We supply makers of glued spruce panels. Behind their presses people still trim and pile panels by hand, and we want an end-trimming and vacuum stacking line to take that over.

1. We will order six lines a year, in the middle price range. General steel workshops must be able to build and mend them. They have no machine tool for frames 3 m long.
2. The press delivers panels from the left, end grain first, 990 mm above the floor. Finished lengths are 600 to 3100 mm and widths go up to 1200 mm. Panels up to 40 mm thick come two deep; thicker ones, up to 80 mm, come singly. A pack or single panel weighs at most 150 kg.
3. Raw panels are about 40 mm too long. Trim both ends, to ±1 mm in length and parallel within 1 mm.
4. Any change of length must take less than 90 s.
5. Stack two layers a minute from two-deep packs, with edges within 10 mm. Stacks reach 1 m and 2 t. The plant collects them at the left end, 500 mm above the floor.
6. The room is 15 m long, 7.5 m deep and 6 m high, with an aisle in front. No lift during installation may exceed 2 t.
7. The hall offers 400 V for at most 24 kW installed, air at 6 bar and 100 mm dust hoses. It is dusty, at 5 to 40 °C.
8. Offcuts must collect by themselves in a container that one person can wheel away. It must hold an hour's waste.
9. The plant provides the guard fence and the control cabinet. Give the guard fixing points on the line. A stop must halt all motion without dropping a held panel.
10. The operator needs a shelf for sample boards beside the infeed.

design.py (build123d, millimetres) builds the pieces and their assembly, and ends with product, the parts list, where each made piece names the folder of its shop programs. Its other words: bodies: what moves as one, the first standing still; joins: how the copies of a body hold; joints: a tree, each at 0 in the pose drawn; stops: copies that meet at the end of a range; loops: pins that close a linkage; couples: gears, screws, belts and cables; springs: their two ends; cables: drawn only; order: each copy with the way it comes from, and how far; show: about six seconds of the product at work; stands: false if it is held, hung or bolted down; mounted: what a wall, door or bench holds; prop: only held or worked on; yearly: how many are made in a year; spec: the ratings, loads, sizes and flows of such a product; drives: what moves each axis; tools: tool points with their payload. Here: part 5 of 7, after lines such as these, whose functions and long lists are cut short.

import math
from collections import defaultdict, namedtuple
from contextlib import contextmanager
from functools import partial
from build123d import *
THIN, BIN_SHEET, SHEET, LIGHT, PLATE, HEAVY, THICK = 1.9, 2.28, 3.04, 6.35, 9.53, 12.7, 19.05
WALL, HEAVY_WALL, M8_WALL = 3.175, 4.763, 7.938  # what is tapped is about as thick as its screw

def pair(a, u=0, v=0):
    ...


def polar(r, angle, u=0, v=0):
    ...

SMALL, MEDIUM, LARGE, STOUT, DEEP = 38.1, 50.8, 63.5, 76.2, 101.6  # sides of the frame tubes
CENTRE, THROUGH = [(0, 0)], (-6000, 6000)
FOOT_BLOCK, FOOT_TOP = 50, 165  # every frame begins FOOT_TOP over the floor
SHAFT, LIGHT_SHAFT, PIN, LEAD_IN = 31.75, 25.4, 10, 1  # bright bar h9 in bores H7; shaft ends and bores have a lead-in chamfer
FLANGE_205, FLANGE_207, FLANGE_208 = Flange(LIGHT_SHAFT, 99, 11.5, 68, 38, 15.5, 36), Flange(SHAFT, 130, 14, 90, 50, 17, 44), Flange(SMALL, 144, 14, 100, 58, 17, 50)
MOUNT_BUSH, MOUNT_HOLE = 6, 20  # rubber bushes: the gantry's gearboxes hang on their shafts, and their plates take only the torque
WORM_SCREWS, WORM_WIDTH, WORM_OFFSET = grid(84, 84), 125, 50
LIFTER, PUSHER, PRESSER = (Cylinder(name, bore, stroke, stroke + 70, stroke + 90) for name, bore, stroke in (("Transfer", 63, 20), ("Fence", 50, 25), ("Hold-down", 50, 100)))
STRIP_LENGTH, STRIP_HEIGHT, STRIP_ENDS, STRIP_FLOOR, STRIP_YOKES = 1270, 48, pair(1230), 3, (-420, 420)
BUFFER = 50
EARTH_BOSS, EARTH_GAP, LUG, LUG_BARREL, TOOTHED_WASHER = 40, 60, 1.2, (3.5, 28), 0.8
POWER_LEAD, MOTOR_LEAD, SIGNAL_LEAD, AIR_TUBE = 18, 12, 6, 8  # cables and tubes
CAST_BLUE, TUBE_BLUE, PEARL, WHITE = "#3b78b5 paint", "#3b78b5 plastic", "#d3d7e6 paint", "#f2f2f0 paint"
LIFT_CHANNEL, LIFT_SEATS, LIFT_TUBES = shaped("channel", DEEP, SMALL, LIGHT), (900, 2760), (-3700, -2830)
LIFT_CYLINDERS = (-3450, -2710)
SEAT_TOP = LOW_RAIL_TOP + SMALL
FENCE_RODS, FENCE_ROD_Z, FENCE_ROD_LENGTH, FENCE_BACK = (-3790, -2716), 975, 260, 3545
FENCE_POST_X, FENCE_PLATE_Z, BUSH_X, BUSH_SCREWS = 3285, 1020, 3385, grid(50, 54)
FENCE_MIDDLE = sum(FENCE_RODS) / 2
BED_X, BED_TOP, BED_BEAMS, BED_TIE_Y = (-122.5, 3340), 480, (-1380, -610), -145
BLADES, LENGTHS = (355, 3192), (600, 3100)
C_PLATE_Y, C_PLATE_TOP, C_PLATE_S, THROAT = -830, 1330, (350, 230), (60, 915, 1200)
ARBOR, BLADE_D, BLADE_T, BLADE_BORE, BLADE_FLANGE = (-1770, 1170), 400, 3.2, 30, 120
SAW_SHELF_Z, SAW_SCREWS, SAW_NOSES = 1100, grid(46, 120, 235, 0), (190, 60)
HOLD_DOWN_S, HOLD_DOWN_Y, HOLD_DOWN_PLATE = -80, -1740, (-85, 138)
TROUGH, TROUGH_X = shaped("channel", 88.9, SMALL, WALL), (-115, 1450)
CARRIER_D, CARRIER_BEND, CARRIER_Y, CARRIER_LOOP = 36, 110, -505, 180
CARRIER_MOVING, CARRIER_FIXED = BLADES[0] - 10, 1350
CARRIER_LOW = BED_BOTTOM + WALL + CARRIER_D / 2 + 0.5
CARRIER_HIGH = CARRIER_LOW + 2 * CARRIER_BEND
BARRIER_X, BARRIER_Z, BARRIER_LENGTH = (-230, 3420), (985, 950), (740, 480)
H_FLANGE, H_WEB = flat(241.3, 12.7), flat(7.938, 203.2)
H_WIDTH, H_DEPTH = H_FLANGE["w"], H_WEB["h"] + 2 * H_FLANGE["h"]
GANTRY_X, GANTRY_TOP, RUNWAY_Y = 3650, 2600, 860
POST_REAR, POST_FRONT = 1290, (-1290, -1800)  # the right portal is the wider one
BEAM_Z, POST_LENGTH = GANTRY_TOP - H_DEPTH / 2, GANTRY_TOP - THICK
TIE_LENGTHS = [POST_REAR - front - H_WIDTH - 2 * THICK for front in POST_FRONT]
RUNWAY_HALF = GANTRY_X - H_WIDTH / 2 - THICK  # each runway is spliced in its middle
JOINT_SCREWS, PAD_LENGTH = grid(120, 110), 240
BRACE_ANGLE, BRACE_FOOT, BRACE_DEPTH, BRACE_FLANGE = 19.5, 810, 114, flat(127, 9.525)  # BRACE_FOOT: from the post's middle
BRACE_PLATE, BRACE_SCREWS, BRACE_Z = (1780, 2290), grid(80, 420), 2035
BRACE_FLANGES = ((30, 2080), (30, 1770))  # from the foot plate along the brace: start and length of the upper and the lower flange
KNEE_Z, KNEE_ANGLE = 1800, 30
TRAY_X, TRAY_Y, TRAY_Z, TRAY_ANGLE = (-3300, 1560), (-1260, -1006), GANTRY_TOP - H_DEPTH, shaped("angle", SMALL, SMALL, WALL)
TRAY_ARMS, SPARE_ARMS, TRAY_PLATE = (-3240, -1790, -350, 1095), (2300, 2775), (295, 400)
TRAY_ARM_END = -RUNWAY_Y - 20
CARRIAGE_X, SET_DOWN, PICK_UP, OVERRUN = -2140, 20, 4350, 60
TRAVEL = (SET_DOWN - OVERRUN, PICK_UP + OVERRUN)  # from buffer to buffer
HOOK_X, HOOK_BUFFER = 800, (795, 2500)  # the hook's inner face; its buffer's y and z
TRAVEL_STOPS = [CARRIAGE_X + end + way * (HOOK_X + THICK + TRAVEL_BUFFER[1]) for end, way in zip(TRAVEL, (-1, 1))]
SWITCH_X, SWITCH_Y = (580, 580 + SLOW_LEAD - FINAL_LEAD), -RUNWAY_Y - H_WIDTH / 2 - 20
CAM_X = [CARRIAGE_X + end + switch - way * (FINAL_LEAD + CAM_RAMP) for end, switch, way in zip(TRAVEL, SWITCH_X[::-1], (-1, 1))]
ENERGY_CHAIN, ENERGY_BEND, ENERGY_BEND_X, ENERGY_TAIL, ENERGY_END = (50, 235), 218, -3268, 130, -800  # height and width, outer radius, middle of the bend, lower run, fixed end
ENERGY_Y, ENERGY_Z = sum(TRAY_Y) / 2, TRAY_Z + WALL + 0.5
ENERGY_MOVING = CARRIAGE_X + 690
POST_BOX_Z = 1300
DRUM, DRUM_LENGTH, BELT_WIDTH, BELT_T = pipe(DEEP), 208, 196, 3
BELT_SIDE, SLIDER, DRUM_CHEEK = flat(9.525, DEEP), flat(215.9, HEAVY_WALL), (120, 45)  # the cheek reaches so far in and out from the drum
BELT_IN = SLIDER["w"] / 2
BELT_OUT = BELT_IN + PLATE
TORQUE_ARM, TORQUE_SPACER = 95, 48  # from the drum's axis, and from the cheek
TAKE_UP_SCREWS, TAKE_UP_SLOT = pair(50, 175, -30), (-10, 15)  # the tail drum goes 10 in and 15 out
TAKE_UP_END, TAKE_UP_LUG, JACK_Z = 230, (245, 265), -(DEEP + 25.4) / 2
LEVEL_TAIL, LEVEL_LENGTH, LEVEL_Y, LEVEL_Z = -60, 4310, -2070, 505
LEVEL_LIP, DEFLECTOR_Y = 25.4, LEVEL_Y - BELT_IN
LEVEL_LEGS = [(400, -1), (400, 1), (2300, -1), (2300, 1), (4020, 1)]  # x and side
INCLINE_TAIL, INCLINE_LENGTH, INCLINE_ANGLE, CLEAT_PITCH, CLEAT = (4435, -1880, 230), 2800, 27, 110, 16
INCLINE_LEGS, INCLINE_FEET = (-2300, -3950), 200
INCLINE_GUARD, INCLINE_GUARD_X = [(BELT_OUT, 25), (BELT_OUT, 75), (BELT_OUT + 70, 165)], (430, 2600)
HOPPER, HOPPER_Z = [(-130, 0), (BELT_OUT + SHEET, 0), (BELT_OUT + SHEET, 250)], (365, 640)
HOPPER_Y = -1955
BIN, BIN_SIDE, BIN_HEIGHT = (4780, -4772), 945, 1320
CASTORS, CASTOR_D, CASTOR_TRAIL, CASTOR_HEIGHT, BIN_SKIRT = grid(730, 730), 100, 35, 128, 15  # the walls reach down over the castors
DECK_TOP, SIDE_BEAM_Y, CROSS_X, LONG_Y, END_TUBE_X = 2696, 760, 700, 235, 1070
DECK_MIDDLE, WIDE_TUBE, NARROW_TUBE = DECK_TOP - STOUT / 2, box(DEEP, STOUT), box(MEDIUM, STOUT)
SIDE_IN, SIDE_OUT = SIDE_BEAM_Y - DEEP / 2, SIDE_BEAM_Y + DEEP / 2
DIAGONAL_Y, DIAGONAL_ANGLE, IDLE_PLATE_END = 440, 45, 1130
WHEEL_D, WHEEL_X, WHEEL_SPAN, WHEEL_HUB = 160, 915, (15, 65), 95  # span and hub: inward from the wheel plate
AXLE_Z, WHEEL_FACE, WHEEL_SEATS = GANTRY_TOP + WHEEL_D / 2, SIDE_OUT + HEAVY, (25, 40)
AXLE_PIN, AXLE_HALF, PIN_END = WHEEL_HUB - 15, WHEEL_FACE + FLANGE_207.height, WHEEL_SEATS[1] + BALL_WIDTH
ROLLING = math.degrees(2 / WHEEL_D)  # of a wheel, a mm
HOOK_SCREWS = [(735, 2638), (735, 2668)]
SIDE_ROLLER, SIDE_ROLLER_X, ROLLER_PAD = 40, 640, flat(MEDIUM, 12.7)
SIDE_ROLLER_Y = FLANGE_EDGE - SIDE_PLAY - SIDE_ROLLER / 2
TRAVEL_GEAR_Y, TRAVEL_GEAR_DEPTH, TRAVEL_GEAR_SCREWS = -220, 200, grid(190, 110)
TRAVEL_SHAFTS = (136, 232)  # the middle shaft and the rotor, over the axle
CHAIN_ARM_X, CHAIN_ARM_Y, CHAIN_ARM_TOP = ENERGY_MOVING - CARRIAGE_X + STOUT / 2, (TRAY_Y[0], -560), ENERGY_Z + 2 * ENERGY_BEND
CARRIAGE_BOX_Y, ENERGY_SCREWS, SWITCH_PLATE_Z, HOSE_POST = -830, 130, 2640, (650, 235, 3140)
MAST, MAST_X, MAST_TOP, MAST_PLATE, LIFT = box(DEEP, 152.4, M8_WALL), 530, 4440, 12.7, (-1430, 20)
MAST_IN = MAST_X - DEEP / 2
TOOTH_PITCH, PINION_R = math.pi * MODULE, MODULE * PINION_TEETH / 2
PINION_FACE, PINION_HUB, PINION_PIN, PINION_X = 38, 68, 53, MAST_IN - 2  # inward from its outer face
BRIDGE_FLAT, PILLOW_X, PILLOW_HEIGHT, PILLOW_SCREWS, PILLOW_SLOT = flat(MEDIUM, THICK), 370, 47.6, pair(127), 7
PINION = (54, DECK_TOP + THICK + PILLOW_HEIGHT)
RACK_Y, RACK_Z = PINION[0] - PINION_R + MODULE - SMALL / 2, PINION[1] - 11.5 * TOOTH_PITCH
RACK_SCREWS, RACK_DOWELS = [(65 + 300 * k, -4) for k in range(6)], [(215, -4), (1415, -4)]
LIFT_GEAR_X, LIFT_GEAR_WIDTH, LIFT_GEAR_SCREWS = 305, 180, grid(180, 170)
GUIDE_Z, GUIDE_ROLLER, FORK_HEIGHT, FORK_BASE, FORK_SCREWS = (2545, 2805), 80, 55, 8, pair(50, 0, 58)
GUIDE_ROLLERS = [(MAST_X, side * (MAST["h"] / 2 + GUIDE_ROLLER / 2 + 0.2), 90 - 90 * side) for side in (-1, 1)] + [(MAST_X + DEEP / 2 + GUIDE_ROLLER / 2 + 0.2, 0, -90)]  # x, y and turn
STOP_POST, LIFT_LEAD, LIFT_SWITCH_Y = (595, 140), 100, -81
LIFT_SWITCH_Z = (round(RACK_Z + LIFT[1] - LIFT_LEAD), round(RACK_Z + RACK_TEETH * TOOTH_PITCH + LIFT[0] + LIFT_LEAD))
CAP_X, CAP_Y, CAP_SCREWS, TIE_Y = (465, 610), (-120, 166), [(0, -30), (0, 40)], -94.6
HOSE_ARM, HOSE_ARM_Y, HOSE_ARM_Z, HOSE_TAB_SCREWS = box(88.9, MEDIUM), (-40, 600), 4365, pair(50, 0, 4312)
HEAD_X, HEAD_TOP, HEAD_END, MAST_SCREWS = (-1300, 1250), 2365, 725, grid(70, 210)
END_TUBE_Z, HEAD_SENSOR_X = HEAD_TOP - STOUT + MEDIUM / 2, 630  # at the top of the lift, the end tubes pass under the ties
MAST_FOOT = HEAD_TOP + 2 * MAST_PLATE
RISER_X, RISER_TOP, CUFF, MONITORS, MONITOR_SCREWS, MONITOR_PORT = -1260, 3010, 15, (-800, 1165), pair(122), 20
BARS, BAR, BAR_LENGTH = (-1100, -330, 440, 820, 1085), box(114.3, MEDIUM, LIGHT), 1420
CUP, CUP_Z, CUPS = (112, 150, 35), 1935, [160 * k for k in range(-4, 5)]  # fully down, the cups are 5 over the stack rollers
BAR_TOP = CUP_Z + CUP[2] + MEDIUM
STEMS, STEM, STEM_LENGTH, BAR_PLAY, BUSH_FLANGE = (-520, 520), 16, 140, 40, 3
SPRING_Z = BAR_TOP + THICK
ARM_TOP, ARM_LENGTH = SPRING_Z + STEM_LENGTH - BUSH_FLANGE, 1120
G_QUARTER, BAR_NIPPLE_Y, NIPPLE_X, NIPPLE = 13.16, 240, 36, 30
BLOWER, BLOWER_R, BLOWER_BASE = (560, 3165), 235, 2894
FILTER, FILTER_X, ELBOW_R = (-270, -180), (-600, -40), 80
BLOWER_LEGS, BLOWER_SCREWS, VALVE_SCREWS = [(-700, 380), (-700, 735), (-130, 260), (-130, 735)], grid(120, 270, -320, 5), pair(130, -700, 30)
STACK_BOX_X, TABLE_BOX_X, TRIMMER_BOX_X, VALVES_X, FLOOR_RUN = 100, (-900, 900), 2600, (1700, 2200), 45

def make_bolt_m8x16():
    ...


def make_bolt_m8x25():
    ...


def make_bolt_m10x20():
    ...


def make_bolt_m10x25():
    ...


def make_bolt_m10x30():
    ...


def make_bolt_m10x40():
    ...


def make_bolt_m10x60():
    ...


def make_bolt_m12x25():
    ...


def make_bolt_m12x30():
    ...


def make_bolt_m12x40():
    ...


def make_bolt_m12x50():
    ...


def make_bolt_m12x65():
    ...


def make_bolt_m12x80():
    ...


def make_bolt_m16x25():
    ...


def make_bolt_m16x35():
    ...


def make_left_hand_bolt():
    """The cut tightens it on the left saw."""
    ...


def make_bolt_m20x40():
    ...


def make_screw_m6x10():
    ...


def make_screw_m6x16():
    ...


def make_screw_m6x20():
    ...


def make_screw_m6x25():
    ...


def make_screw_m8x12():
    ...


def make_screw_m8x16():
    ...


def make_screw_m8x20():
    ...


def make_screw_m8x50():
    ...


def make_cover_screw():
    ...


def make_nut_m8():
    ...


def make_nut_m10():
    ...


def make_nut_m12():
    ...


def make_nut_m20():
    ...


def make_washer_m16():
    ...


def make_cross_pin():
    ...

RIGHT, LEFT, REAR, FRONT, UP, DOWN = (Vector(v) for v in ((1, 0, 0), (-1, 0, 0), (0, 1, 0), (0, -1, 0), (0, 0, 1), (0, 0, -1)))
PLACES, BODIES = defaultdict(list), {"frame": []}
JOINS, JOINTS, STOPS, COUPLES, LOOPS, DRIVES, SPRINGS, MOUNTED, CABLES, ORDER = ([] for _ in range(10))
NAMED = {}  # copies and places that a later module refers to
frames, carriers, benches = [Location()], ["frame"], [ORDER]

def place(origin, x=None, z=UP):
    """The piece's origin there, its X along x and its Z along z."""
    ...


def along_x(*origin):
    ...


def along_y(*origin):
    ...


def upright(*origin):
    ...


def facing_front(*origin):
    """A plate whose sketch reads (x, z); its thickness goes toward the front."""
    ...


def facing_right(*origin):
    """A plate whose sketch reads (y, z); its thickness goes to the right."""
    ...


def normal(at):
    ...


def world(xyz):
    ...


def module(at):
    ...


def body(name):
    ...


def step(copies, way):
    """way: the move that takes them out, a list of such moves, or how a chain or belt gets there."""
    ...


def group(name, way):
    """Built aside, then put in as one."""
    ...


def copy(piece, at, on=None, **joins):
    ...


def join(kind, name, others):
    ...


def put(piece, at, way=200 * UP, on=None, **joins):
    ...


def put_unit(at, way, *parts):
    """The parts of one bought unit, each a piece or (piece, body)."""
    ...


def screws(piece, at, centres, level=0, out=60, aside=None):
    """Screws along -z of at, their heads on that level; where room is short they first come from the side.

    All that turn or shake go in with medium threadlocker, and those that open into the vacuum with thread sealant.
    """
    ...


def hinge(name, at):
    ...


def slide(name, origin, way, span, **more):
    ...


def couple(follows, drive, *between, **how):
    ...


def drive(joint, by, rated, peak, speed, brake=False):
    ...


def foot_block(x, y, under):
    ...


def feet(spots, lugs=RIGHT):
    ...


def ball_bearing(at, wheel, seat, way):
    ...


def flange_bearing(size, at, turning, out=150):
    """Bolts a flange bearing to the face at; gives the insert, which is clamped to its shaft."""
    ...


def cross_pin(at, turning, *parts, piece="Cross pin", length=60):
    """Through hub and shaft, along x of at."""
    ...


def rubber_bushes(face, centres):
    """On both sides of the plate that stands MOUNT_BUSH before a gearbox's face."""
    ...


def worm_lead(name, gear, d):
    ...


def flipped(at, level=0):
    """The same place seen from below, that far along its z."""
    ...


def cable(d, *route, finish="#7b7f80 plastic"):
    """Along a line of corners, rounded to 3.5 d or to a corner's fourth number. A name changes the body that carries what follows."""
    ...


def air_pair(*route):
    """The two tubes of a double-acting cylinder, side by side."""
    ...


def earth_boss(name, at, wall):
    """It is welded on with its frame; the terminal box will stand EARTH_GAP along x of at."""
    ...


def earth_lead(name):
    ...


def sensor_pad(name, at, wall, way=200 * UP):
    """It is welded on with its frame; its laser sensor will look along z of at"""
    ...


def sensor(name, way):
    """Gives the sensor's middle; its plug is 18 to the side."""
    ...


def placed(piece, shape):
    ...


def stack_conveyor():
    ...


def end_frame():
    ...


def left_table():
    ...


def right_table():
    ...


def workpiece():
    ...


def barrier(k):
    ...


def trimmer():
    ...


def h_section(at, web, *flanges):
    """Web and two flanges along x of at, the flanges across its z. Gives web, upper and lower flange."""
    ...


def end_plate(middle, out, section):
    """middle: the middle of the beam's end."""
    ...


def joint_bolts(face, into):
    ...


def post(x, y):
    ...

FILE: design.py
def brace(x, y):
    inward = LEFT if x > 0 else RIGHT
    run, rise = polar(1, 90 + BRACE_ANGLE)
    with module(place((x, y, 0), inward)):
        axis = place((BRACE_FOOT, 0, PLATE), Vector(run, 0, rise), Vector(rise, 0, -run))
        plate = place((H_DEPTH / 2, 0, BRACE_Z), REAR, RIGHT)
        with group(f"brace {len(PLACES['Brace web']) + 1}", [40 * RIGHT, 600 * (REAR if (y > 0) == (x < 0) else FRONT)]):
            web = put("Brace web", place((BRACE_FOOT, LIGHT / 2, PLATE), Vector(run, 0, rise), FRONT))
            for piece, (start, _), way in zip(("Upper brace flange", "Lower brace flange"), BRACE_FLANGES, (1, -1)):
                put(piece, axis * Pos(start, 0, way * (BRACE_DEPTH + BRACE_FLANGE["h"]) / 2), 200 * way * normal(axis), weld=web)
            put("Brace foot", Pos(BRACE_FOOT, 0, 0), 200 * DOWN, weld=web)
            put("Brace plate", plate, 200 * LEFT, weld=web)
        for way in (-1, 1):
            screws("Bolt M12x25", plate, [(u, v) for u, v in BRACE_SCREWS if u * way > 0], PLATE, 28, 200 * way * REAR)


def runway(y):
    inward = FRONT if y > 0 else REAR
    with group("rear runway" if y > 0 else "front runway", 600 * UP):
        halves = [h_section(along_x(start, y, BEAM_Z), "Runway web", "Runway flange", "Runway flange") for start in (-RUNWAY_HALF, 0)]
        for a, b in zip(*halves):
            join("weld", a, b)  # full-penetration butt welds, ground flush on top
        for half, way, x in zip(halves, (LEFT, RIGHT), TRAVEL_STOPS):
            end_plate(way * RUNWAY_HALF + Vector(0, y, BEAM_Z), way, half)
            NAMED["stop", way.X, y] = put("Travel stop", upright(*(Vector(x, y, BEAM_Z - H_WEB["h"] / 2) + way * 6.35 + inward * ((H_WEB["w"] + DEEP) / 2))), 200 * inward, weld=half)
        NAMED["track", y] = halves[0][1]
        if y < 0:
            arms = [put("Tray arm", place((x, TRAY_ARM_END, TRAY_Z - 9.525 / 2), FRONT), 200 * DOWN, weld=halves[x > 0][2]) for x in TRAY_ARMS]
            for x in SPARE_ARMS:
                put("Spare arm", place((x, TRAY_ARM_END, TRAY_Z - 9.525 / 2), FRONT), 200 * DOWN, weld=halves[1][2])
            rails = [put("Tray rail", place((x, edge, TRAY_Z), way), 300 * UP, weld=arms) for x, edge, way in zip(TRAY_X, TRAY_Y, (RIGHT, LEFT))]
            put("Limit cam", flipped(Pos(CAM_X[0], y - H_WIDTH / 2, GANTRY_TOP)) * Rot(0, 0, 180), 200 * FRONT, weld=halves[0][1])
            put("Limit cam", Pos(CAM_X[1], y - H_WIDTH / 2, GANTRY_TOP - LIGHT), 200 * FRONT, weld=halves[1][1])
            put("Tray plate", place((TRAY_X[1] + TRAY_PLATE[0] + 4, TRAY_Y[0] - 40, TRAY_Z - SHEET), REAR), 200 * DOWN, weld=halves[1][2])
    for way in (LEFT, RIGHT):
        joint_bolts(way * (GANTRY_X - H_WIDTH / 2) + Vector(0, y, BEAM_Z), way)


def gantry():
    for x, front, length, hand in zip((-GANTRY_X, GANTRY_X), POST_FRONT, TIE_LENGTHS, ("Left", "Right")):
        inward, start = (LEFT if x > 0 else RIGHT), front + H_WIDTH / 2 + THICK
        post(x, front)
        pad = post(x, POST_REAR)
        with group(f"{hand.lower()} tie", 600 * UP):
            section = h_section(along_y(x, start, BEAM_Z), f"{hand} tie web", f"{hand} tie flange", f"{hand} tie flange")
            end_plate((x, start, BEAM_Z), FRONT, section)
            end_plate((x, start + length, BEAM_Z), REAR, section)
            for y in (-RUNWAY_Y, RUNWAY_Y):
                put("Joint pad", place(Vector(x, y - PAD_LENGTH / 2, BEAM_Z) + inward * (H_WIDTH / 2 - THICK / 2), REAR, inward), 200 * inward, weld=section[1:])
        joint_bolts((x, front + H_WIDTH / 2, BEAM_Z), FRONT)
        joint_bolts((x, POST_REAR - H_WIDTH / 2, BEAM_Z), REAR)
        run, rise = polar(1, 90 + KNEE_ANGLE)
        put("Knee", place((x, POST_REAR - H_WIDTH / 2, KNEE_Z), Vector(0, run, rise), LEFT), 300 * inward, weld=[pad, section[2]])  # welded on site
        brace(x, POST_REAR)
    brace(-GANTRY_X, POST_FRONT[0])
    for y in (RUNWAY_Y, -RUNWAY_Y):
        runway(y)
    for x, front in zip((-GANTRY_X, GANTRY_X), POST_FRONT):
        for piece, z, span in (("Terminal box", POST_BOX_Z, 176), ("Stop button", POST_BOX_Z + 200, 94)):
            at = place((x, front + H_WEB["w"] / 2 + THICK, z), RIGHT, REAR)
            put(piece, at, 200 * REAR)
            screws("Screw M8x20", at, pair(span), 4, 120)
        earth_lead(x)
        cable(SIGNAL_LEAD, (x, front + 50, POST_BOX_Z + 75), (x, front + 50, POST_BOX_Z + 165))


def take_up(side):
    put("Take-up cheek", place((0, side * (BELT_OUT + PLATE / 2) - PLATE / 2, 0), LEFT, REAR), 100 * side * REAR)
    for x, z in TAKE_UP_SCREWS:
        screws("Bolt M10x20", place((x, side * BELT_OUT, z), RIGHT, side * REAR), CENTRE, PLATE)
    jack = facing_right(0, side * (BELT_OUT + PLATE / 2), JACK_Z)
    put("Nut M10", jack * Pos(0, 0, TAKE_UP_LUG[1]), 60 * RIGHT)
    screws("Bolt M10x60", jack, CENTRE, TAKE_UP_END + 60, 70)


def belt_frame(kind, length, motor_side):
    """Gives the two side bars, at -y and +y."""
    slider = put(f"{kind} slider", along_x(DRUM_CHEEK[0], 0, DEEP / 2 - 0.5 - HEAVY_WALL / 2))
    sides = []
    for side in (-1, 1):
        sides.append(put(f"{kind} side bar", along_x(DRUM_CHEEK[0], side * (BELT_IN + BELT_SIDE["w"] / 2), 0), 200 * side * REAR, weld=slider))
        cheek = put("Drum cheek", place((length, side * BELT_IN, 0), RIGHT, side * REAR), 200 * RIGHT, weld=sides[-1])
        put("Take-up lug", along_x(TAKE_UP_LUG[0], side * (BELT_OUT + PLATE / 2), JACK_Z), 100 * DOWN, weld=sides[-1])
        take_up(side)
        if side == motor_side:
            put("Torque spacer", place((length - TORQUE_ARM, side * BELT_OUT, 0), side * REAR), 200 * side * REAR, weld=cheek)
    return sides


def belt_drive(kind, name, length, side, turn):
    """Both drums, the gearmotor on that side of the head drum, and the belt."""
    out, tubes = side * REAR, []
    for x, way, turning, piece in ((0, LEFT, f"{name} tail", "Tail shaft"), (length, RIGHT, name, "Head shaft")):
        hinge(turning, place((x, 0, 0), z=out))
        seat = BELT_OUT + (0 if x else PLATE)
        with body(turning), group(f"{turning} drum", 200 * way):
            shaft = put(piece, place((x, -side * (seat + 40), 0), out))
            tubes.append(copy("Drum tube", along_y(x, -DRUM_LENGTH / 2, 0)))
            put("Drum disc", place((x, -DRUM_LENGTH / 2 + 3, 0), z=REAR), 400 * FRONT, weld=[shaft, tubes[-1]])
            step([tubes[-1]], 500 * REAR)
            put("Drum disc", place((x, DRUM_LENGTH / 2 - 3, 0), z=FRONT), 400 * REAR, weld=[shaft, tubes[-1]])
        for face in (-1, 1):
            join("clamp", flange_bearing(FLANGE_205, place((x, face * seat, 0), UP, face * REAR), turning, 260 if x and face == side else 80), shaft)
    arm = place((length, side * (BELT_OUT + TORQUE_SPACER), 0), RIGHT, out)
    gear = arm * Pos(0, 0, PLATE) * Rot(0, 0, turn)
    with group(f"{name} gearmotor", 220 * out):
        motor = put_unit(gear, UP, "Belt gearmotor", ("Belt gearmotor shaft", name))
        put("Torque arm", arm, -60 * out)
        screws("Bolt M8x25", flipped(gear), WORM_SCREWS, PLATE)
    screws("Bolt M10x25", arm, [(-TORQUE_ARM, 0)], PLATE, 27, -150 * normal(arm * Rot(90, 0, 0)))
    cross_pin(arm * Pos(0, 0, PLATE + WORM_WIDTH + 17), name, shaft, motor[1])
    drive(name, motor, 46, 90, 336)
    worm_lead(name, gear, 120)
    couple(f"{name} tail", name, *tubes, belt=put(f"{kind} belt", Location(), "threaded"))


def level_belt():
    here = Pos(LEVEL_TAIL, LEVEL_Y, LEVEL_Z)
    with group("level belt frame", 800 * UP):
        with module(here):
            sides = belt_frame("Level", LEVEL_LENGTH, 1)
            put("Level guard", along_x(DRUM_CHEEK[0], BELT_IN + 3, DEEP / 2 + STOUT / 2), weld=sides[1])
            put("Level lip", along_x(DRUM_CHEEK[0], -BELT_IN - 3, DEEP / 2 + LEVEL_LIP / 2), weld=sides[0])
        spots = []
        for x, side in LEVEL_LEGS:
            y = LEVEL_Y + side * (BELT_OUT + MEDIUM / 2)
            spots.append(foot_block(x, y, put("Level leg", upright(x, y, FOOT_TOP), 200 * side * REAR, weld=sides[side > 0])))
        feet(spots, REAR)
    with module(here):
        belt_drive("Level", "level belt", LEVEL_LENGTH, 1, 0)


def inclined_belt():
    x, (run, rise) = INCLINE_TAIL[0], polar(1, INCLINE_ANGLE)
    here = place(INCLINE_TAIL, Vector(0, -run, rise), Vector(0, rise, run))
    with group("inclined belt frame", 1200 * RIGHT):
        with module(here):
            sides = belt_frame("Incline", INCLINE_LENGTH, -1)
            put("Incline guard", Pos(INCLINE_GUARD_X[0], 0, 0), 200 * REAR, weld=sides[1])
        put("Hopper", place((x, HOPPER_Y, HOPPER_Z[1]), DOWN, FRONT), 300 * UP, weld=sides[1])
        spots = []
        for piece, y in zip(("Short incline leg", "Long incline leg"), INCLINE_LEGS):
            legs = [put(piece, upright(x + side * (BELT_OUT + MEDIUM / 2), y, FOOT_TOP + MEDIUM), 200 * DOWN, weld=bar) for side, bar in zip((-1, 1), sides)]
            bar = put("Incline foot bar", along_x(x - INCLINE_FEET - MEDIUM / 2, y, FOOT_TOP + MEDIUM / 2), 200 * DOWN, weld=legs)
            spots += [foot_block(x + side * INCLINE_FEET, y, bar) for side in (-1, 1)]
        feet(spots)
        with module(here):
            belt_drive("Incline", "inclined belt", INCLINE_LENGTH, -1, 180)


def waste_bin():
    """It is rolled away to be emptied."""
    with body(slide("bin", (*BIN, 0), FRONT, (0, 1200), loose=True)), module(Pos(*BIN, 0)), group("bin", 1200 * FRONT):
        walls = [put("Bin floor", Pos(0, 0, CASTOR_HEIGHT + THICK))]
        for x, y in CASTORS:
            put("Castor pad", along_x(x - STOUT / 2, y, CASTOR_HEIGHT + THICK / 2), 100 * DOWN, weld=walls[0])
        for k in range(4):
            at = Rot(0, 0, 90 * k) * place((BIN_SIDE / 2, -BIN_SIDE / 2, 0), UP, LEFT)
            walls.append(put("Bin wall", at, -200 * normal(at), weld=list(dict.fromkeys([walls[0], walls[-1], *walls[1:2] * (k == 3)]))))
        for k, (x, y) in enumerate(CASTORS, 1):
            put_unit(Pos(x, y, 0), 200 * DOWN, "Castor fork", ("Castor wheel", hinge(f"castor {k}", facing_right(x, y + CASTOR_TRAIL, CASTOR_D / 2))))


def carriage_frame():
    sides = [put("Carriage side beam", along_x(PLATE - HOOK_X, -SIDE_BEAM_Y, DECK_MIDDLE))]
    crosses = [put("Carriage cross tube", along_y(side * CROSS_X, -SIDE_IN, DECK_MIDDLE), weld=sides[0]) for side in (-1, 1)]
    sides.append(put("Carriage side beam", along_x(PLATE - HOOK_X, SIDE_BEAM_Y, DECK_MIDDLE), weld=crosses))
    longs, plates = [], []
    for side, beam in zip((-1, 1), sides):
        out = side * REAR
        longs.append(put("Carriage long tube", along_x(MEDIUM / 2 - CROSS_X, side * LONG_Y, DECK_MIDDLE), weld=crosses))
        put("Carriage centre tube", place((0, side * (LONG_Y + DEEP / 2), DECK_MIDDLE), out), weld=[longs[-1], beam])
        for end in (-1, 1):
            put("Side beam cap", mirrored(end, side, HOOK_X - PLATE), 100 * end * RIGHT, weld=beam)
            put("Side roller pad", along_x(end * SIDE_ROLLER_X - 35, side * SIDE_ROLLER_Y, DECK_TOP - STOUT - ROLLER_PAD["h"] / 2), 100 * DOWN, weld=beam)
        plates.append(put("Drive wheel plate", lengthwise(1, side, SIDE_OUT, HEAVY), 100 * out, weld=beam))
        idle = put("Idle wheel plate", lengthwise(-1, side, SIDE_OUT), 100 * out, weld=beam)
        x, y = polar(1, 90 + DIAGONAL_ANGLE)
        put("Carriage diagonal", place((-CROSS_X - MEDIUM / 2, side * DIAGONAL_Y, DECK_TOP - SMALL / 2), Vector(x, side * y, 0), side * UP), weld=[crosses[0], idle])
    end_tube = put("Carriage end tube", along_y(END_TUBE_X, -SIDE_OUT, DECK_MIDDLE), weld=plates)
    put("Travel motor plate", facing_front(WHEEL_X, TRAVEL_GEAR_Y + MOUNT_BUSH + PLATE, AXLE_Z), weld=[crosses[1], end_tube])
    put("Lift motor plate", facing_right(LIFT_GEAR_X + MOUNT_BUSH, *PINION), 400 * UP, weld=longs)
    for end in (-1, 1):
        put("Bearing bridge", along_y(end * PILLOW_X, -LONG_Y - DEEP / 2, DECK_TOP + THICK / 2), weld=longs)
        cheeks = [put("Guide cheek", lengthwise(end, side, LONG_Y - DEEP / 2 - PLATE), 300 * UP, weld=tube) for side, tube in zip((-1, 1), longs)]
        lower, upper = (put("Guide plate", Pos(0, 0, z) * Rot(0, 0, 90 - 90 * end), 100 * way, weld=cheeks) for z, way in zip(GUIDE_Z, (DOWN, UP)))
        put("Drop stop post", upright(end * STOP_POST[0], STOP_POST[1], GUIDE_Z[1] + PLATE), weld=upper)
        put("Top stop post", place((end * STOP_POST[0], STOP_POST[1], GUIDE_Z[0]), DOWN, LEFT), 200 * DOWN, weld=lower)
        if end < 0:
            put("Lift switch bracket", place((1 + SMALL / 2 - MAST_IN, LIFT_SWITCH_Y - 9.525 / 2, LIFT_SWITCH_Z[0] - 20), UP, FRONT), 400 * UP, weld=upper)
    legs = [put("Blower leg", upright(x, y, DECK_TOP), weld=under) for (x, y), under in zip(BLOWER_LEGS, (crosses[0], sides[1], longs[1], sides[1]))]
    put("Blower plate", Pos(0, 0, BLOWER_BASE - HEAVY), weld=legs)
    posts = [put("Chain post", upright(CHAIN_ARM_X, -SIDE_BEAM_Y, DECK_TOP), weld=sides[0])]
    arm = put("Chain arm", along_y(CHAIN_ARM_X, CHAIN_ARM_Y[0], CHAIN_ARM_TOP - MEDIUM / 2), weld=posts)
    earth_boss("carriage", place((CHAIN_ARM_X - 12, CARRIAGE_BOX_Y + 75 + EARTH_GAP, CHAIN_ARM_TOP), FRONT), arm)
    hanger = put("Switch hanger", upright(CHAIN_ARM_X, SWITCH_Y, SWITCH_PLATE_Z + 9.525 / 2), 150 * DOWN, weld=arm)
    put("Switch plate", along_x(SWITCH_X[0] - 20, SWITCH_Y, SWITCH_PLATE_Z), 100 * DOWN, weld=hanger)
    put("Hose post cap", Pos(*HOSE_POST), weld=put("Hose post", upright(*HOSE_POST[:2], DECK_TOP), weld=longs[1]))


def mirrored(end, side, x, thickness=PLATE):
    """A plate across the carriage from |x| outward, whose sketch reads (|y|, z)."""
    return place((end * (x if end == side else x + thickness), 0, 0), side * REAR, side * RIGHT)


def lengthwise(end, side, y, thickness=PLATE):
    """A plate along the carriage from |y| outward, whose sketch reads (|x|, z)."""
    return place((0, side * (y + thickness if end == side else y), 0), end * RIGHT, end * FRONT)

def travel_drive():
    axle = hinge("axle", place((WHEEL_X, 0, AXLE_Z), z=REAR))
    inserts = [flange_bearing(FLANGE_207, place((WHEEL_X, side * WHEEL_FACE, AXLE_Z), RIGHT, side * REAR), axle, 100) for side in (-1, 1)]
    gear = facing_front(WHEEL_X, TRAVEL_GEAR_Y, AXLE_Z)
    middle, rotor = (hinge(name, gear * Pos(0, rise, 0)) for name, rise in zip(("travel middle shaft", "travel rotor"), TRAVEL_SHAFTS))
    rubber_bushes(flipped(gear), TRAVEL_GEAR_SCREWS)
    unit = put_unit(gear, 600 * UP, "Travel gearmotor", ("Travel rotor", rotor), ("Travel middle shaft", middle), ("Travel output", axle), "Travel brake", "Travel encoder")
    screws("Bolt M10x40", flipped(gear), TRAVEL_GEAR_SCREWS, PLATE + 2 * MOUNT_BUSH)
    hubs = [place((WHEEL_X, side * SIDE_OUT, AXLE_Z), UP, side * FRONT) for side in (-1, 1)]
    wheels = []
    for k, at in enumerate(hubs, 1):
        with body(axle), group(f"drive wheel {k}", 300 * UP):
            wheels.append(put("Drive wheel", at))
            tyre = put("Drive tyre", at, -100 * normal(at), press=wheels[-1])
    shaft = put("Axle", along_y(WHEEL_X, -AXLE_HALF, AXLE_Z), 2000 * REAR, axle, clamp=inserts)
    cross_pin(gear * Pos(0, 0, TRAVEL_GEAR_DEPTH + 17), axle, shaft, unit[3])
    for side, hub, wheel in zip((-1, 1), hubs, wheels):
        cross_pin(hub * Pos(0, 0, AXLE_PIN), axle, shaft, wheel)
        inward = side * FRONT
        at = place((-WHEEL_X, side * SIDE_OUT, AXLE_Z), RIGHT, inward)
        name = hinge("front wheel" if side < 0 else "rear wheel", at)
        with group(name, 300 * UP):
            idle = put("Idle wheel", at, on=name)
            rings = [ball_bearing(at * Pos(0, 0, seat), name, idle, 60 * inward) for seat in WHEEL_SEATS]
            put("Wheel pin", at, -100 * inward, press=rings)
            put("Washer M16", at * Pos(0, 0, PIN_END), 60 * inward)
            screws("Bolt M16x25", at, CENTRE, PIN_END + 3)
        screws("Bolt M16x25", flipped(at), CENTRE, PLATE)
        couple(name, "travel", idle, NAMED["track", side * RUNWAY_Y], friction=True, ratio=-side * ROLLING)
        for end in (-1, 1):
            at = place((end * SIDE_ROLLER_X, side * SIDE_ROLLER_Y, DECK_TOP - STOUT - ROLLER_PAD["h"] - 3), z=DOWN)
            put_unit(at, 60 * DOWN, "Side roller stud", ("Side roller", hinge(f"side roller {len(PLACES['Side roller']) + 1}", at)))
    # The tyres carry 5.1 kN and grip for 2500 N, the inverter's limit. Its ramps of 1.4 m/s2 need 1650 N, and the brake gives 1900 N.
    couple(axle, "travel", tyre, NAMED["track", RUNWAY_Y], friction=True, ratio=ROLLING)
    couple(middle, axle, unit[2], unit[3], ratio=3.75, unit=True)
    couple(rotor, middle, unit[1], unit[2], ratio=-4, unit=True)
    drive("travel", unit[:2], 1780, 2500, 800, True)


def mast(lift, end):
    """With its rack, from below. Gives its foot and its rack."""
    x, inward = end * MAST_X, -end * RIGHT
    with body(lift), group("left mast" if end < 0 else "right mast", 2150 * DOWN):
        tube = put("Mast" if end < 0 else "Right mast", place((x, 0, MAST_FOOT), UP, REAR))
        foot = put("Mast foot", Pos(x, 0, MAST_FOOT - MAST_PLATE), 100 * DOWN, weld=tube)
        put("Mast lid", Pos(x, 0, MAST_TOP - MAST_PLATE), weld=tube)
        at = upright(end * (MAST_IN - SMALL / 2), RACK_Y, RACK_Z)
        rack = put("Rack", at, 100 * inward)
        screws("Screw M8x50", at if end > 0 else flipped(at), [(u, end * v) for u, v in RACK_SCREWS], SMALL / 2)
        for z, y in RACK_DOWELS:
            put("Short cross pin", place((end * (MAST_IN + M8_WALL), RACK_Y + y, RACK_Z + z), z=inward), 70 * inward, press=[rack, tube])
    return foot, rack


def lift_drive(lift, racks):
    turning = hinge("pinions", facing_right(0, *PINION))
    gear = Pos(LIFT_GEAR_X, *PINION)
    rotor = hinge("lift rotor", gear * Pos(-LIFT_GEAR_WIDTH / 2, 0, 500))
    blocks = [along_y(end * PILLOW_X, PINION[0], DECK_TOP + THICK) for end in (-1, 1)]
    rubber_bushes(facing_right(LIFT_GEAR_X, *PINION), LIFT_GEAR_SCREWS)
    with group("lift drive", [12 * REAR, 2000 * UP]):
        shaft = put("Pinion shaft", along_x(-PINION_X, *PINION), on=turning)
        unit = put_unit(gear, 500 * RIGHT, "Lift gearmotor", ("Lift rotor", rotor), ("Lift output", turning), "Lift brake", "Lift encoder")
        cross_pin(place((LIFT_GEAR_X - LIFT_GEAR_WIDTH - 17, *PINION), FRONT, RIGHT), turning, shaft, unit[2])
        for end, block_at, rack in zip((-1, 1), blocks, racks):
            join("clamp", put_unit(block_at, 200 * end * RIGHT, "Pillow block", ("Pillow insert", turning))[1], shaft)
            at = place((end * PINION_X, *PINION), FRONT, -end * RIGHT)
            pinion = put("Pinion", at, 100 * end * RIGHT, turning)
            cross_pin(at * Pos(0, 0, PINION_PIN), turning, shaft, pinion)
    for at in blocks:
        screws("Bolt M12x40", at, PILLOW_SCREWS, 18)
    for way in (-1, 1):
        screws("Bolt M10x40", facing_right(LIFT_GEAR_X, *PINION), [(u, v) for u, v in LIFT_GEAR_SCREWS if v * way > 0], PLATE + 2 * MOUNT_BUSH, 45, 1000 * way * UP)
    couple(turning, lift, pinion, rack, ratio=round(-math.degrees(1 / PINION_R), 6))
    couple(rotor, turning, unit[1], unit[2], ratio=19, unit=True)
    drive(lift, unit[:2], 7200, 14400, 390, True)


def suction_head(lift):
    under = HEAD_TOP - STOUT
    with body(lift), group("head", 800 * DOWN):
        beam = put("Head beam", along_x(HEAD_X[0], 0, HEAD_TOP - STOUT / 2))
        for x, way in zip(HEAD_X, (LEFT, RIGHT)):
            cap = put("Head beam cap", place((x, 0, HEAD_TOP - STOUT / 2), z=way), 100 * way, weld=beam)
            end_tube = put("Head end tube", along_y(x + way.X * (SHEET + 12.7), -HEAD_END, END_TUBE_Z), 100 * way, weld=cap)
            put("Head pad", Pos(way.X * MAST_X, 0, HEAD_TOP), weld=beam)
        put("Hose cuff", Pos(RISER_X, 0, RISER_TOP), clamp=put("Riser", upright(RISER_X, 0, HEAD_TOP), weld=beam))
        put("Head feeler", along_x(HEAD_X[1] + SHEET + 25.4, 0, END_TUBE_Z), weld=end_tube)
        sensor_pad("head", place((HEAD_SENSOR_X, 0, under), z=DOWN), beam, 200 * DOWN)
        sensor("head", 200 * DOWN)
        for x in MONITORS:
            put("Vacuum monitor", Pos(x, 0, HEAD_TOP))
            screws("Screw M6x10", Pos(x, 0, HEAD_TOP), MONITOR_SCREWS, 4, 120)
        for number, x in enumerate(BARS, 1):
            post = put("Hanger post", upright(x, 0, ARM_TOP), 100 * DOWN, weld=beam)
            arm = put("Hanger arm", along_y(x, -ARM_LENGTH / 2, ARM_TOP - MEDIUM / 2), 100 * DOWN, weld=post)
            put("Hose nipple", place((x + NIPPLE_X, STOUT / 2, under + STOUT / 2), z=REAR), 60 * REAR)
            bushes = [put("Stem bush", Pos(x, y, ARM_TOP + BUSH_FLANGE), 150 * UP, press=arm) for y in STEMS]
            bar = slide(f"bar {number}", (x, 0, ARM_TOP), UP, (0, BAR_PLAY))
            for y in STEMS:
                spring = put("Bar spring", Pos(x, y, SPRING_Z), 100 * DOWN)
                SPRINGS.append({"copy": spring, "from": [bar, world((x, y, SPRING_Z))], "to": [lift, world((x, y, ARM_TOP - MEDIUM))]})
            with body(bar):
                with group(bar, 200 * DOWN):
                    tube = put("Suction bar", along_y(x, -BAR_LENGTH / 2, BAR_TOP - MEDIUM / 2))
                    seats = [put("Spring seat", upright(x, y, BAR_TOP), weld=tube) for y in STEMS]
                    for way in (FRONT, REAR):
                        put("Bar cap", place(Vector(x, 0, BAR_TOP - MEDIUM / 2) + way * (BAR_LENGTH / 2), RIGHT, way), 60 * way, weld=tube)
                    step([copy("Suction cup", Pos(x, y, CUP_Z)) for y in CUPS], 60 * DOWN)
                    put("Hose nipple", Pos(x + NIPPLE_X, BAR_NIPPLE_Y, BAR_TOP), 60 * UP)
                stems = [put("Bar stem", Pos(x, y, SPRING_Z), 200 * UP) for y in STEMS]
            STOPS.append({"joint": bar, "at": 0, "between": [stems[0], bushes[0]]})
            STOPS.append({"joint": bar, "at": BAR_PLAY, "between": [seats[0], bushes[0]]})
    with body(lift):
        for way in (-1, 1):
            screws("Bolt M12x25", flipped(Pos(0, 0, HEAD_TOP)), [(end * MAST_X + u, v) for end in (-1, 1) for u, v in MAST_SCREWS if v * way > 0], 0, 60, 800 * way * FRONT)


def blower():
    here = Pos(0, *BLOWER)
    turning = hinge("blower", facing_right(0, *BLOWER))
    toward = Vector(0, -FILTER[0], -FILTER[1]).normalized()
    parts = [copy("Blower", here), copy("Blower impeller", here, turning), copy("Blower filter", here), copy("Blower valve", here)]
    parts += [copy("Blower elbow", here * place((x, *FILTER), toward, way)) for x, way in zip(FILTER_X, (LEFT, RIGHT))]
    parts += [copy("Valve coil", here * Pos(x, -280, z)) for x, z in ((-845, -340), (-935, -185))]
    step(parts, 700 * UP)
    for front in (True, False):
        screws("Bolt M12x30", Pos(0, BLOWER[0], BLOWER_BASE), [(x, y) for x, y in BLOWER_SCREWS + VALVE_SCREWS if (y < 0) == front], 16, 32, 600 * UP if front else 400 * REAR)
    drive(turning, parts[:2], 10, 25, 17400)


def carriage():
    travel = slide("travel", (CARRIAGE_X, 0, GANTRY_TOP), RIGHT, TRAVEL)
    box_at, chain_at = along_y(CHAIN_ARM_X, CARRIAGE_BOX_Y, CHAIN_ARM_TOP), along_y(CHAIN_ARM_X, ENERGY_Y, CHAIN_ARM_TOP)
    with module(Pos(CARRIAGE_X, 0, 0)), body(travel):
        with group("carriage", 1500 * UP):
            carriage_frame()
            travel_drive()
            blower()
            lift = slide("lift", (0, 0, sum(GUIDE_Z) / 2), UP, LIFT)
            buffers = {}
            for end in (-1, 1):
                for z, face in ((GUIDE_Z[1] + PLATE, 1), (GUIDE_Z[0], -1)):
                    for x, y, turn in GUIDE_ROLLERS:
                        at = Rot(0, 0, 90 - 90 * end) * Pos(x, y, z) * Rot(0, 0, turn) * Rot(0, 90 - 90 * face, 0)
                        name = hinge(f"guide roller {len(PLACES['Guide roller']) + 1}", at * facing_right(0, 0, FORK_HEIGHT))
                        put_unit(at, 150 * face * UP, "Guide fork", ("Guide roller", name))
                        screws("Screw M8x16", at, FORK_SCREWS, FORK_BASE)
                for travelled, level, way in zip(LIFT, (MAST_TOP, MAST_FOOT), (UP, DOWN)):
                    buffers[travelled] = put("Lift buffer", place((end * STOP_POST[0], STOP_POST[1], level + travelled - way.Z * BUFFER), z=way), 60 * way)
            feet_of, racks = zip(*[mast(lift, end) for end in (-1, 1)])
            lift_drive(lift, racks)
            with body(lift):
                with group("mast tie", 200 * UP):
                    tie = put("Mast tie", along_x(-CAP_X[1], TIE_Y, MAST_TOP + MAST_PLATE + MEDIUM / 2))
                    caps = [put("Mast cap", Pos(0, 0, MAST_TOP) if end > 0 else place((0, 0, MAST_TOP + MAST_PLATE), LEFT, DOWN), 100 * DOWN, weld=tie) for end in (-1, 1)]
                for end in (-1, 1):
                    screws("Bolt M12x25", Pos(end * MAST_X, 0, MAST_TOP), CAP_SCREWS, MAST_PLATE)
                tab_at, x = facing_right(MAST_IN - LIGHT, 0, 0), MAST_IN - LIGHT - HOSE_ARM["w"] / 2
                with group("hose arm", 150 * LEFT):
                    arm = put("Hose arm", along_y(x, HOSE_ARM_Y[0], HOSE_ARM_Z), 100 * LEFT, weld=put("Hose arm tab", tab_at))
                    put("Hose arm cap", facing_front(x, HOSE_ARM_Y[0], HOSE_ARM_Z), 100 * FRONT, weld=arm)
                screws("Bolt M8x16", place((MAST_IN - LIGHT, 0, 0), FRONT, LEFT), HOSE_TAB_SCREWS)
            STOPS.extend({"joint": lift, "at": end, "between": [stop, buffers[end]]} for end, stop in zip(LIFT, (caps[1], feet_of[1])))
            suction_head(lift)
            step([copy("Proximity switch", place((1 + SMALL / 2 - MAST_IN, RACK_Y - SMALL / 2 - 4, z), z=FRONT)) for z in LIFT_SWITCH_Z], [62 * FRONT, 800 * UP])
            step([copy("Proximity switch", Pos(x, SWITCH_Y, GANTRY_TOP + 4)) for x in SWITCH_X], 120 * DOWN)
            put("Terminal box", box_at)
            screws("Screw M8x12", box_at, pair(176), 4, 120)
            earth_lead("carriage")
        for end, travelled in zip((-1, 1), TRAVEL):
            for side in (-1, 1):
                at = place((end * (HOOK_X + THICK), 0, 0), z=end * RIGHT, x=end * REAR)
                with group(f"hook {len(PLACES['Hook']) + 1}", [95 * -side * REAR, 350 * DOWN, 1200 * side * REAR]):  # it comes in under the runway
                    put("Hook", mirrored(end, side, HOOK_X, THICK))
                    buffer = put("Travel buffer", at * Pos(end * side * HOOK_BUFFER[0], HOOK_BUFFER[1], 0), 150 * end * RIGHT)
                screws("Bolt M10x30", at, [(end * side * y, z) for y, z in HOOK_SCREWS], 0, 40)
            STOPS.append({"joint": travel, "at": travelled, "between": [buffer, NAMED["stop", end, RUNWAY_Y]]})
        put("Energy chain", Pos(ENERGY_BEND_X - CARRIAGE_X, ENERGY_Y, ENERGY_Z + ENERGY_BEND), 600 * UP)
        screws("Screw M8x12", chain_at, pair(ENERGY_SCREWS), 4)
        carriage_wiring()
    gantry_wiring()


def carriage_wiring():
    x, y, z = CHAIN_ARM_X, CARRIAGE_BOX_Y, CHAIN_ARM_TOP
    rear, gear_x = y + 75, LIFT_GEAR_X - LIFT_GEAR_WIDTH / 2
    cable(MOTOR_LEAD, (x + 22, rear, z + 55), (x + 22, -200, z + 55), (x + 22, 0, AXLE_Z + 345), (WHEEL_X - 60, 0, AXLE_Z + 345))  # travel motor and brake
    cable(SIGNAL_LEAD, (x + 75, y + 40, z + 40), (WHEEL_X + 15, y + 40, z + 40), (WHEEL_X + 15, TRAVEL_GEAR_Y - TRAVEL_GEAR_DEPTH - 100, z + 30))  # travel encoder
    cable(MOTOR_LEAD, (x + 22, rear, z + 36), (x + 22, 270, z + 36), (gear_x, 270, z + 36), (gear_x, 195, 3000), (gear_x, 195, PINION[1] + 460))  # lift motor and brake
    cable(SIGNAL_LEAD, (x - 25, rear, z + 55), (x - 25, -250, z + 55), (400, -250, z + 55), (400, -166, PINION[1] + 175), (gear_x + 95, -166, PINION[1] + 175))  # lift encoder
    cable(MOTOR_LEAD, (x + 22, rear, z + 18), (x + 22, 790, z + 18), (-480, 790, z + 18), (-480, 790, BLOWER[1] + 130), (-480, BLOWER[0] + 55, BLOWER[1] + 130))  # blower
    deck = DECK_TOP + SIGNAL_LEAD / 2 + 0.5
    beside_rack, plug = 1 + SMALL / 2 - MAST_IN, RACK_Y - SMALL / 2 - 84
    ends = [[(-845, -250, 2825), (-845, BLOWER[0] - 310, 2825)], *[[(beside_rack, -170 + 15 * k, deck), (beside_rack, -170 + 15 * k, level), (beside_rack, plug, level)] for k, level in enumerate(LIFT_SWITCH_Z[::-1])]]
    for lane, end in enumerate(ends):  # reversing valve, lift switches
        start, run = (x - 45 - 9 * lane, y + 45, z), -320 + 10 * lane
        cable(SIGNAL_LEAD, start, (*start[:2], deck + 25), (start[0], run, deck + 25), (420, run, deck), (end[0][0], run, deck), *end)
    for switch, side in zip(SWITCH_X, (-1, 1)):
        cable(SIGNAL_LEAD, (switch, SWITCH_Y, GANTRY_TOP + 84), (switch, SWITCH_Y, 2725), (x + 55 * side, y - 50, 2725), (x + 55 * side, y - 50, z))
    valve = (-970, BLOWER[0] - 205, BLOWER[1] - 265)
    cable(SHAFT, valve, (-1100, *valve[1:]), (-1100, valve[1], 2400), "lift", (-1100, 130, 2400), (-1100, 130, RISER_TOP + 130), (RISER_X, -40, RISER_TOP + 130), (RISER_X, 0, RISER_TOP + CUFF), finish="clear")  # vacuum hose
    (left, right), level, lane = MONITORS, HEAD_TOP + 50, (-1060, valve[1] + 50)  # the monitors' lead hangs beside the hose, and joins the valve's
    cable(SIGNAL_LEAD, (valve[0], lane[1], 2800), (*lane, 2800), (*lane, 2385), "lift", (lane[0], 90, 2385), (lane[0], 90, RISER_TOP + 70), (RISER_X + 30, 0, RISER_TOP + 70), (RISER_X + 30, 0, level), (left - 50, 0, level))
    cable(SIGNAL_LEAD, "lift", (left, -40, level), (left, -62, level), (left, -62, HEAD_TOP - 40), (right, -62, HEAD_TOP - 40), (right, -62, level), (right, -40, level))
    eye = NAMED["eye", "head"] - frames[-1].position
    cable(SIGNAL_LEAD, "lift", tuple(eye + 18 * RIGHT), (eye.X + 60, 0, eye.Z), (eye.X + 60, -72, eye.Z), (eye.X + 60, -72, HEAD_TOP - 55), (right + 20, -72, HEAD_TOP - 55), (right + 20, -72, level), (right + 20, -40, level))
    for number, x in enumerate(BARS, 1):
        x, z = x + NIPPLE_X, HEAD_TOP - STOUT / 2
        cable(17, "lift", (x, STOUT / 2 + NIPPLE, z), (x, BAR_NIPPLE_Y, z), f"bar {number}", (x, BAR_NIPPLE_Y, BAR_TOP + NIPPLE), finish="clear")


def gantry_wiring():
    """From the box in the left post, along the front runway, back over the tray and through the energy chain."""
    middle, radius = ENERGY_Z + ENERGY_BEND, ENERGY_BEND - ENERGY_CHAIN[0] / 2
    for d, lane in ((POWER_LEAD, 0), (MOTOR_LEAD, 1)):
        x, y, z = 55 - GANTRY_X, POST_FRONT[0] + 50 + 30 * lane, TRAY_Z + H_FLANGE["h"] + 10
        rise, shelf, tray, out = 30 * lane - 3400, -RUNWAY_Y - 45 - 35 * lane, ENERGY_Y + 40 * lane, ENERGY_MOVING - 100 - 30 * lane
        cable(d, (x, y, POST_BOX_Z + 75), (x, y, 2280 - 30 * lane), (x, -998, 2280 - 30 * lane), (rise, -998, 2280 - 30 * lane), (rise, -998, z + 60), (rise + 80, shelf, z + 90), (-3100, shelf, z), (-700, shelf, z),
              (-500 - 40 * lane, shelf, z + 45), (-500 - 40 * lane, tray, z + 45), (ENERGY_END, tray, middle - radius), "travel", (ENERGY_BEND_X + ENERGY_TAIL, tray, middle - radius),
              (ENERGY_BEND_X - radius, tray, middle - radius, radius), (ENERGY_BEND_X - radius, tray, middle + radius, radius), (out, tray, middle + radius), (out, -980, middle + radius),
              (out, CARRIAGE_BOX_Y - 20 + 40 * lane, CHAIN_ARM_TOP + 45), (CARRIAGE_X + CHAIN_ARM_X - 75, CARRIAGE_BOX_Y - 20 + 40 * lane, CHAIN_ARM_TOP + 45))


def wall_seats(name, y, z, wall, box_x, valves_x=None):
    """The rails for a frame's box and valves, and its earth boss, welded to the rear face y of a tube."""
    for piece, x in (("Terminal box", box_x), ("Valve terminal", valves_x)):
        if x is not None:
            put("Box rail", place((x + 1 - H_WEB["h"] / 2, y + THICK / 2, z), RIGHT, REAR), 100 * REAR, weld=wall)
            NAMED[piece, name] = frames[-1] * place((x, y + THICK, z), RIGHT, REAR)
    earth_boss(name, place((box_x + 75 + EARTH_GAP, y, z + 9), LEFT, REAR), wall)


def wall_unit(piece, name):
    """On its rail. Gives the middle of its underside."""
    at = NAMED[piece, name]
    put(piece, at, 100 * REAR)
    screws("Screw M8x20", at, pair(176), 4, 100)
    if piece == "Terminal box":
        earth_lead(name)
    return at.position + Vector(0, 40, -75 if piece == "Terminal box" else -55)


def over_floor(end, lane=0):
    """The last two corners of a cable that comes along the floor and enters a box from below."""
    spot = end + RIGHT * (20 * lane)
    return (spot.X, spot.Y, FLOOR_RUN), tuple(spot)


def motor_lead(name, reach):
    """The first two corners of a gearmotor's cable."""
    at = NAMED["lead", name]
    return tuple(at.position), tuple(at.position + normal(at) * reach)


def stack_wiring():
    for number in (1, 2):
        box_at = wall_unit("Terminal box", f"stack {number}")
        start, (x, y, _) = motor_lead(f"stack {number}", 55)
        cable(MOTOR_LEAD, start, (x, y, start[2]), (x, y + 150, FLOOR_RUN), *over_floor(box_at, -2))


def table_wiring():
    for number in (1, 2):
        box_at = wall_unit("Terminal box", f"table {number}")
        start, _ = motor_lead(f"infeed {number}", 1)
        cable(MOTOR_LEAD, start, (*start[:2], FLOOR_RUN), (box_at.X - 40, start[1], FLOOR_RUN), *over_floor(box_at, -2))
    start, turn = motor_lead("transfer chains", 50)
    cable(MOTOR_LEAD, "transfer lift", start, turn, (turn[0], turn[1], 420), "frame", (turn[0] - 150, turn[1], FLOOR_RUN), (box_at.X, turn[1], FLOOR_RUN), *over_floor(box_at))
    eye = NAMED["eye", "fence"]
    cable(SIGNAL_LEAD, tuple(eye + 18 * LEFT), (eye.X - 45, eye.Y, eye.Z), (eye.X - 45, box_at.Y - 30, eye.Z), (eye.X - 45, box_at.Y - 30, FLOOR_RUN), (box_at.X + 150, box_at.Y - 30, FLOOR_RUN), *over_floor(box_at, 2))
    valves = wall_unit("Valve terminal", "table 2")
    cable(SIGNAL_LEAD, tuple(box_at + Vector(75, 0, 75)), tuple(valves + Vector(-75, 0, 55)))
    for lane, (x, y) in enumerate((x, y) for x in LIFT_SEATS for y in LIFT_CYLINDERS):
        side = 1 if x < valves.X else -1
        port, x = (x + (LIFTER.bore / 2 + 7) * side, y, SEAT_TOP + 60), x + 90 * side
        cable(AIR_TUBE, port, (x, *port[1:]), (x, y, FLOOR_RUN), (valves.X + 20 * lane - 40, y + 100, FLOOR_RUN), *over_floor(valves, lane - 2), finish=TUBE_BLUE)
    x, z = FENCE_BACK - 60, FENCE_PLATE_Z + PLATE + 13
    air_pair((x, FENCE_MIDDLE, z), (x, FENCE_MIDDLE, 900), (3330, FENCE_MIDDLE, 600), (3330, FENCE_MIDDLE, FLOOR_RUN), (valves.X + 40, FENCE_MIDDLE + 450, FLOOR_RUN), *over_floor(valves, 2))


def trimmer_wiring():
    z = BED_TOP - DEEP / 2
    box_at, valves = wall_unit("Terminal box", "trimmer"), wall_unit("Valve terminal", "trimmer")
    cable(SIGNAL_LEAD, tuple(box_at + Vector(-75, 0, 75)), tuple(valves + Vector(75, 0, 55)))
    start, _ = motor_lead("feed motor", 1)
    cable(MOTOR_LEAD, start, (start[0], box_at.Y, start[2]), (start[0], box_at.Y, z), (box_at.X + 75, box_at.Y, z))
    start, turn = motor_lead("setting", 55)
    cable(MOTOR_LEAD, start, turn, (*turn[:2], FLOOR_RUN), (box_at.X + 20, turn[1] + 200, FLOOR_RUN), *over_floor(box_at, 1))
    for side, blade, nose in zip((-1, 1), BLADES, SAW_NOSES):
        saw, level = (blade + side * (nose + 140), ARBOR[0] - 115, ARBOR[1] + 65), ARBOR[1] + 20
        line, ports, (front, rear) = blade + side * HOLD_DOWN_S, C_PLATE_TOP - 30, (HOLD_DOWN_Y + y for y in STRIP_YOKES)
        air_pair("setting" if side < 0 else "frame", (line - 22, front + 74, ports), (line - 22, rear - 74, ports))
        for lay, head, end, lane in ((partial(cable, POWER_LEAD), [saw, (*saw[:2], level + 110), (saw[0], -1600, level + 110), (saw[0], -1300, level)], box_at, side * 2 + (side > 0)),
                                     (air_pair, [(line, rear + 74, ports), (line, -1170, ports), (line, -1050, 1120), (blade + side * 200, -1050, 1120)], valves, side)):
            x, y = blade + side * (C_PLATE_S[side > 0] + (40 if end is box_at else 75)), -760 if end is box_at else -735
            down = [(x, -1000, level if end is box_at else 1120), (x, y, 900)]
            if side > 0:
                lay(*head, *down, (x, y, FLOOR_RUN), (end.X + 20 * lane, y, FLOOR_RUN), *over_floor(end, lane))
            else:  # into the energy chain, and out of its fixed end
                inside, drop = CARRIER_Y + (-7 if end is box_at else 2), TROUGH_X[1] + (90 if end is box_at else 150)
                lay("setting", *head, *down, (x, y, CARRIER_HIGH), (blade + 80, y, CARRIER_HIGH), (blade + 80, inside, CARRIER_HIGH), (CARRIER_MOVING, inside, CARRIER_HIGH))
                lay((CARRIER_FIXED + LIGHT, inside, CARRIER_LOW), (drop, inside, CARRIER_LOW), (drop, inside, FLOOR_RUN), (drop, y + 900, FLOOR_RUN), (end.X + 20 * lane, y + 900, FLOOR_RUN), *over_floor(end, lane))
    bend = CARRIER_MOVING - CARRIER_LOOP - CARRIER_BEND
    cable(CARRIER_D, "setting", (CARRIER_MOVING + LIGHT, CARRIER_Y, CARRIER_HIGH), *[(bend, CARRIER_Y, level, CARRIER_BEND) for level in (CARRIER_HIGH, CARRIER_LOW)],
          "frame", (CARRIER_FIXED + LIGHT, CARRIER_Y, CARRIER_LOW), finish="black plastic")
    eye = NAMED["eye", "pick"]
    cable(SIGNAL_LEAD, tuple(eye + 18 * LEFT), (eye.X - 120, eye.Y, eye.Z), (eye.X - 120, CARRIER_Y, eye.Z - 100), (eye.X - 120, CARRIER_Y, FLOOR_RUN), *over_floor(box_at, 2))
    for lane, x in enumerate(BARRIER_X):
        eye, drop = barrier(lane).position + Vector(18 * (2 * lane - 1), 0, PLATE + 25), x + 45 * (2 * lane - 1)
        cable(SIGNAL_LEAD, tuple(eye), (drop, eye.Y, eye.Z), (drop, eye.Y + 130, eye.Z), (drop, eye.Y + 130, FLOOR_RUN), (drop, -1560, FLOOR_RUN), (box_at.X - 20 + 20 * lane, -1560, FLOOR_RUN), *over_floor(box_at, lane - 1))


def belt_wiring():
    """To the box in the right front post."""
    end = Vector(GANTRY_X - 55, POST_FRONT[1] + 45, POST_BOX_Z - 75)
    slope = math.tan(math.radians(INCLINE_ANGLE))
    under_belt = [(INCLINE_TAIL[0] - 60, y, INCLINE_TAIL[2] + (INCLINE_TAIL[1] - y) * slope - 110) for y in (-3900, -2420)]
    for lane, name in enumerate(("level belt", "inclined belt")):
        start, turn = motor_lead(name, 50)
        x, y = end.X + 20 * lane, POST_FRONT[1] + 290 + 25 * lane
        down = [(turn[0], turn[1], turn[2] - 200), (under_belt[0][0], turn[1] + 40, turn[2] - 200), *under_belt, (under_belt[1][0], -2380, 300), (under_belt[1][0], -2380, FLOOR_RUN), (under_belt[1][0], y, FLOOR_RUN)] if lane else [(*turn[:2], FLOOR_RUN), (turn[0] - 200, y, FLOOR_RUN)]
        cable(MOTOR_LEAD, start, turn, *down, (x, y, FLOOR_RUN), (x, end.Y, 300), (x, end.Y, end.Z))


gantry()
stack_conveyor()
stack_wiring()
end_frame()
right_table()
left_table()
table_wiring()
workpiece()
trimmer()
trimmer_wiring()
inclined_belt()
belt_wiring()
waste_bin()
carriage()

if __name__ == "__main__":
    assembly = Compound(children=[
        *placed("Bolt M8x16", make_bolt_m8x16()),  # Bolt M8x16
        *placed("Bolt M8x25", make_bolt_m8x25()),  # Bolt M8x25
        *placed("Bolt M10x20", make_bolt_m10x20()),  # Bolt M10x20
        *placed("Bolt M10x25", make_bolt_m10x25()),  # Bolt M10x25
        *placed("Bolt M10x30", make_bolt_m10x30()),  # Bolt M10x30
        *placed("Bolt M10x40", make_bolt_m10x40()),  # Bolt M10x40
        *placed("Bolt M10x60", make_bolt_m10x60()),  # Bolt M10x60
        *placed("Bolt M12x25", make_bolt_m12x25()),  # Bolt M12x25
        *placed("Bolt M12x30", make_bolt_m12x30()),  # Bolt M12x30
        *placed("Bolt M12x40", make_bolt_m12x40()),  # Bolt M12x40
        *placed("Bolt M12x50", make_bolt_m12x50()),  # Bolt M12x50
        *placed("Bolt M12x65", make_bolt_m12x65()),  # Bolt M12x65
        *placed("Bolt M12x80", make_bolt_m12x80()),  # Bolt M12x80
        *placed("Bolt M16x25", make_bolt_m16x25()),  # Bolt M16x25
        *placed("Bolt M16x35", make_bolt_m16x35()),  # Bolt M16x35
        *placed("Left-hand bolt", make_left_hand_bolt()),  # Left-hand bolt
        *placed("Bolt M20x40", make_bolt_m20x40()),  # Bolt M20x40
        *placed("Screw M6x10", make_screw_m6x10()),  # Screw M6x10
        *placed("Screw M6x16", make_screw_m6x16()),  # Screw M6x16
        *placed("Screw M6x20", make_screw_m6x20()),  # Screw M6x20
        *placed("Screw M6x25", make_screw_m6x25()),  # Screw M6x25
        *placed("Screw M8x12", make_screw_m8x12()),  # Screw M8x12
        *placed("Screw M8x16", make_screw_m8x16()),  # Screw M8x16
        *placed("Screw M8x20", make_screw_m8x20()),  # Screw M8x20
        *placed("Screw M8x50", make_screw_m8x50()),  # Screw M8x50
        *placed("Cover screw", make_cover_screw()),  # Cover screw
        *placed("Nut M8", make_nut_m8()),  # Nut M8
        *placed("Nut M10", make_nut_m10()),  # Nut M10
        *placed("Nut M12", make_nut_m12()),  # Nut M12
        *placed("Nut M20", make_nut_m20()),  # Nut M20
        *placed("Washer M16", make_washer_m16()),  # Washer M16
        *placed("Cross pin", make_cross_pin()),  # Cross pin
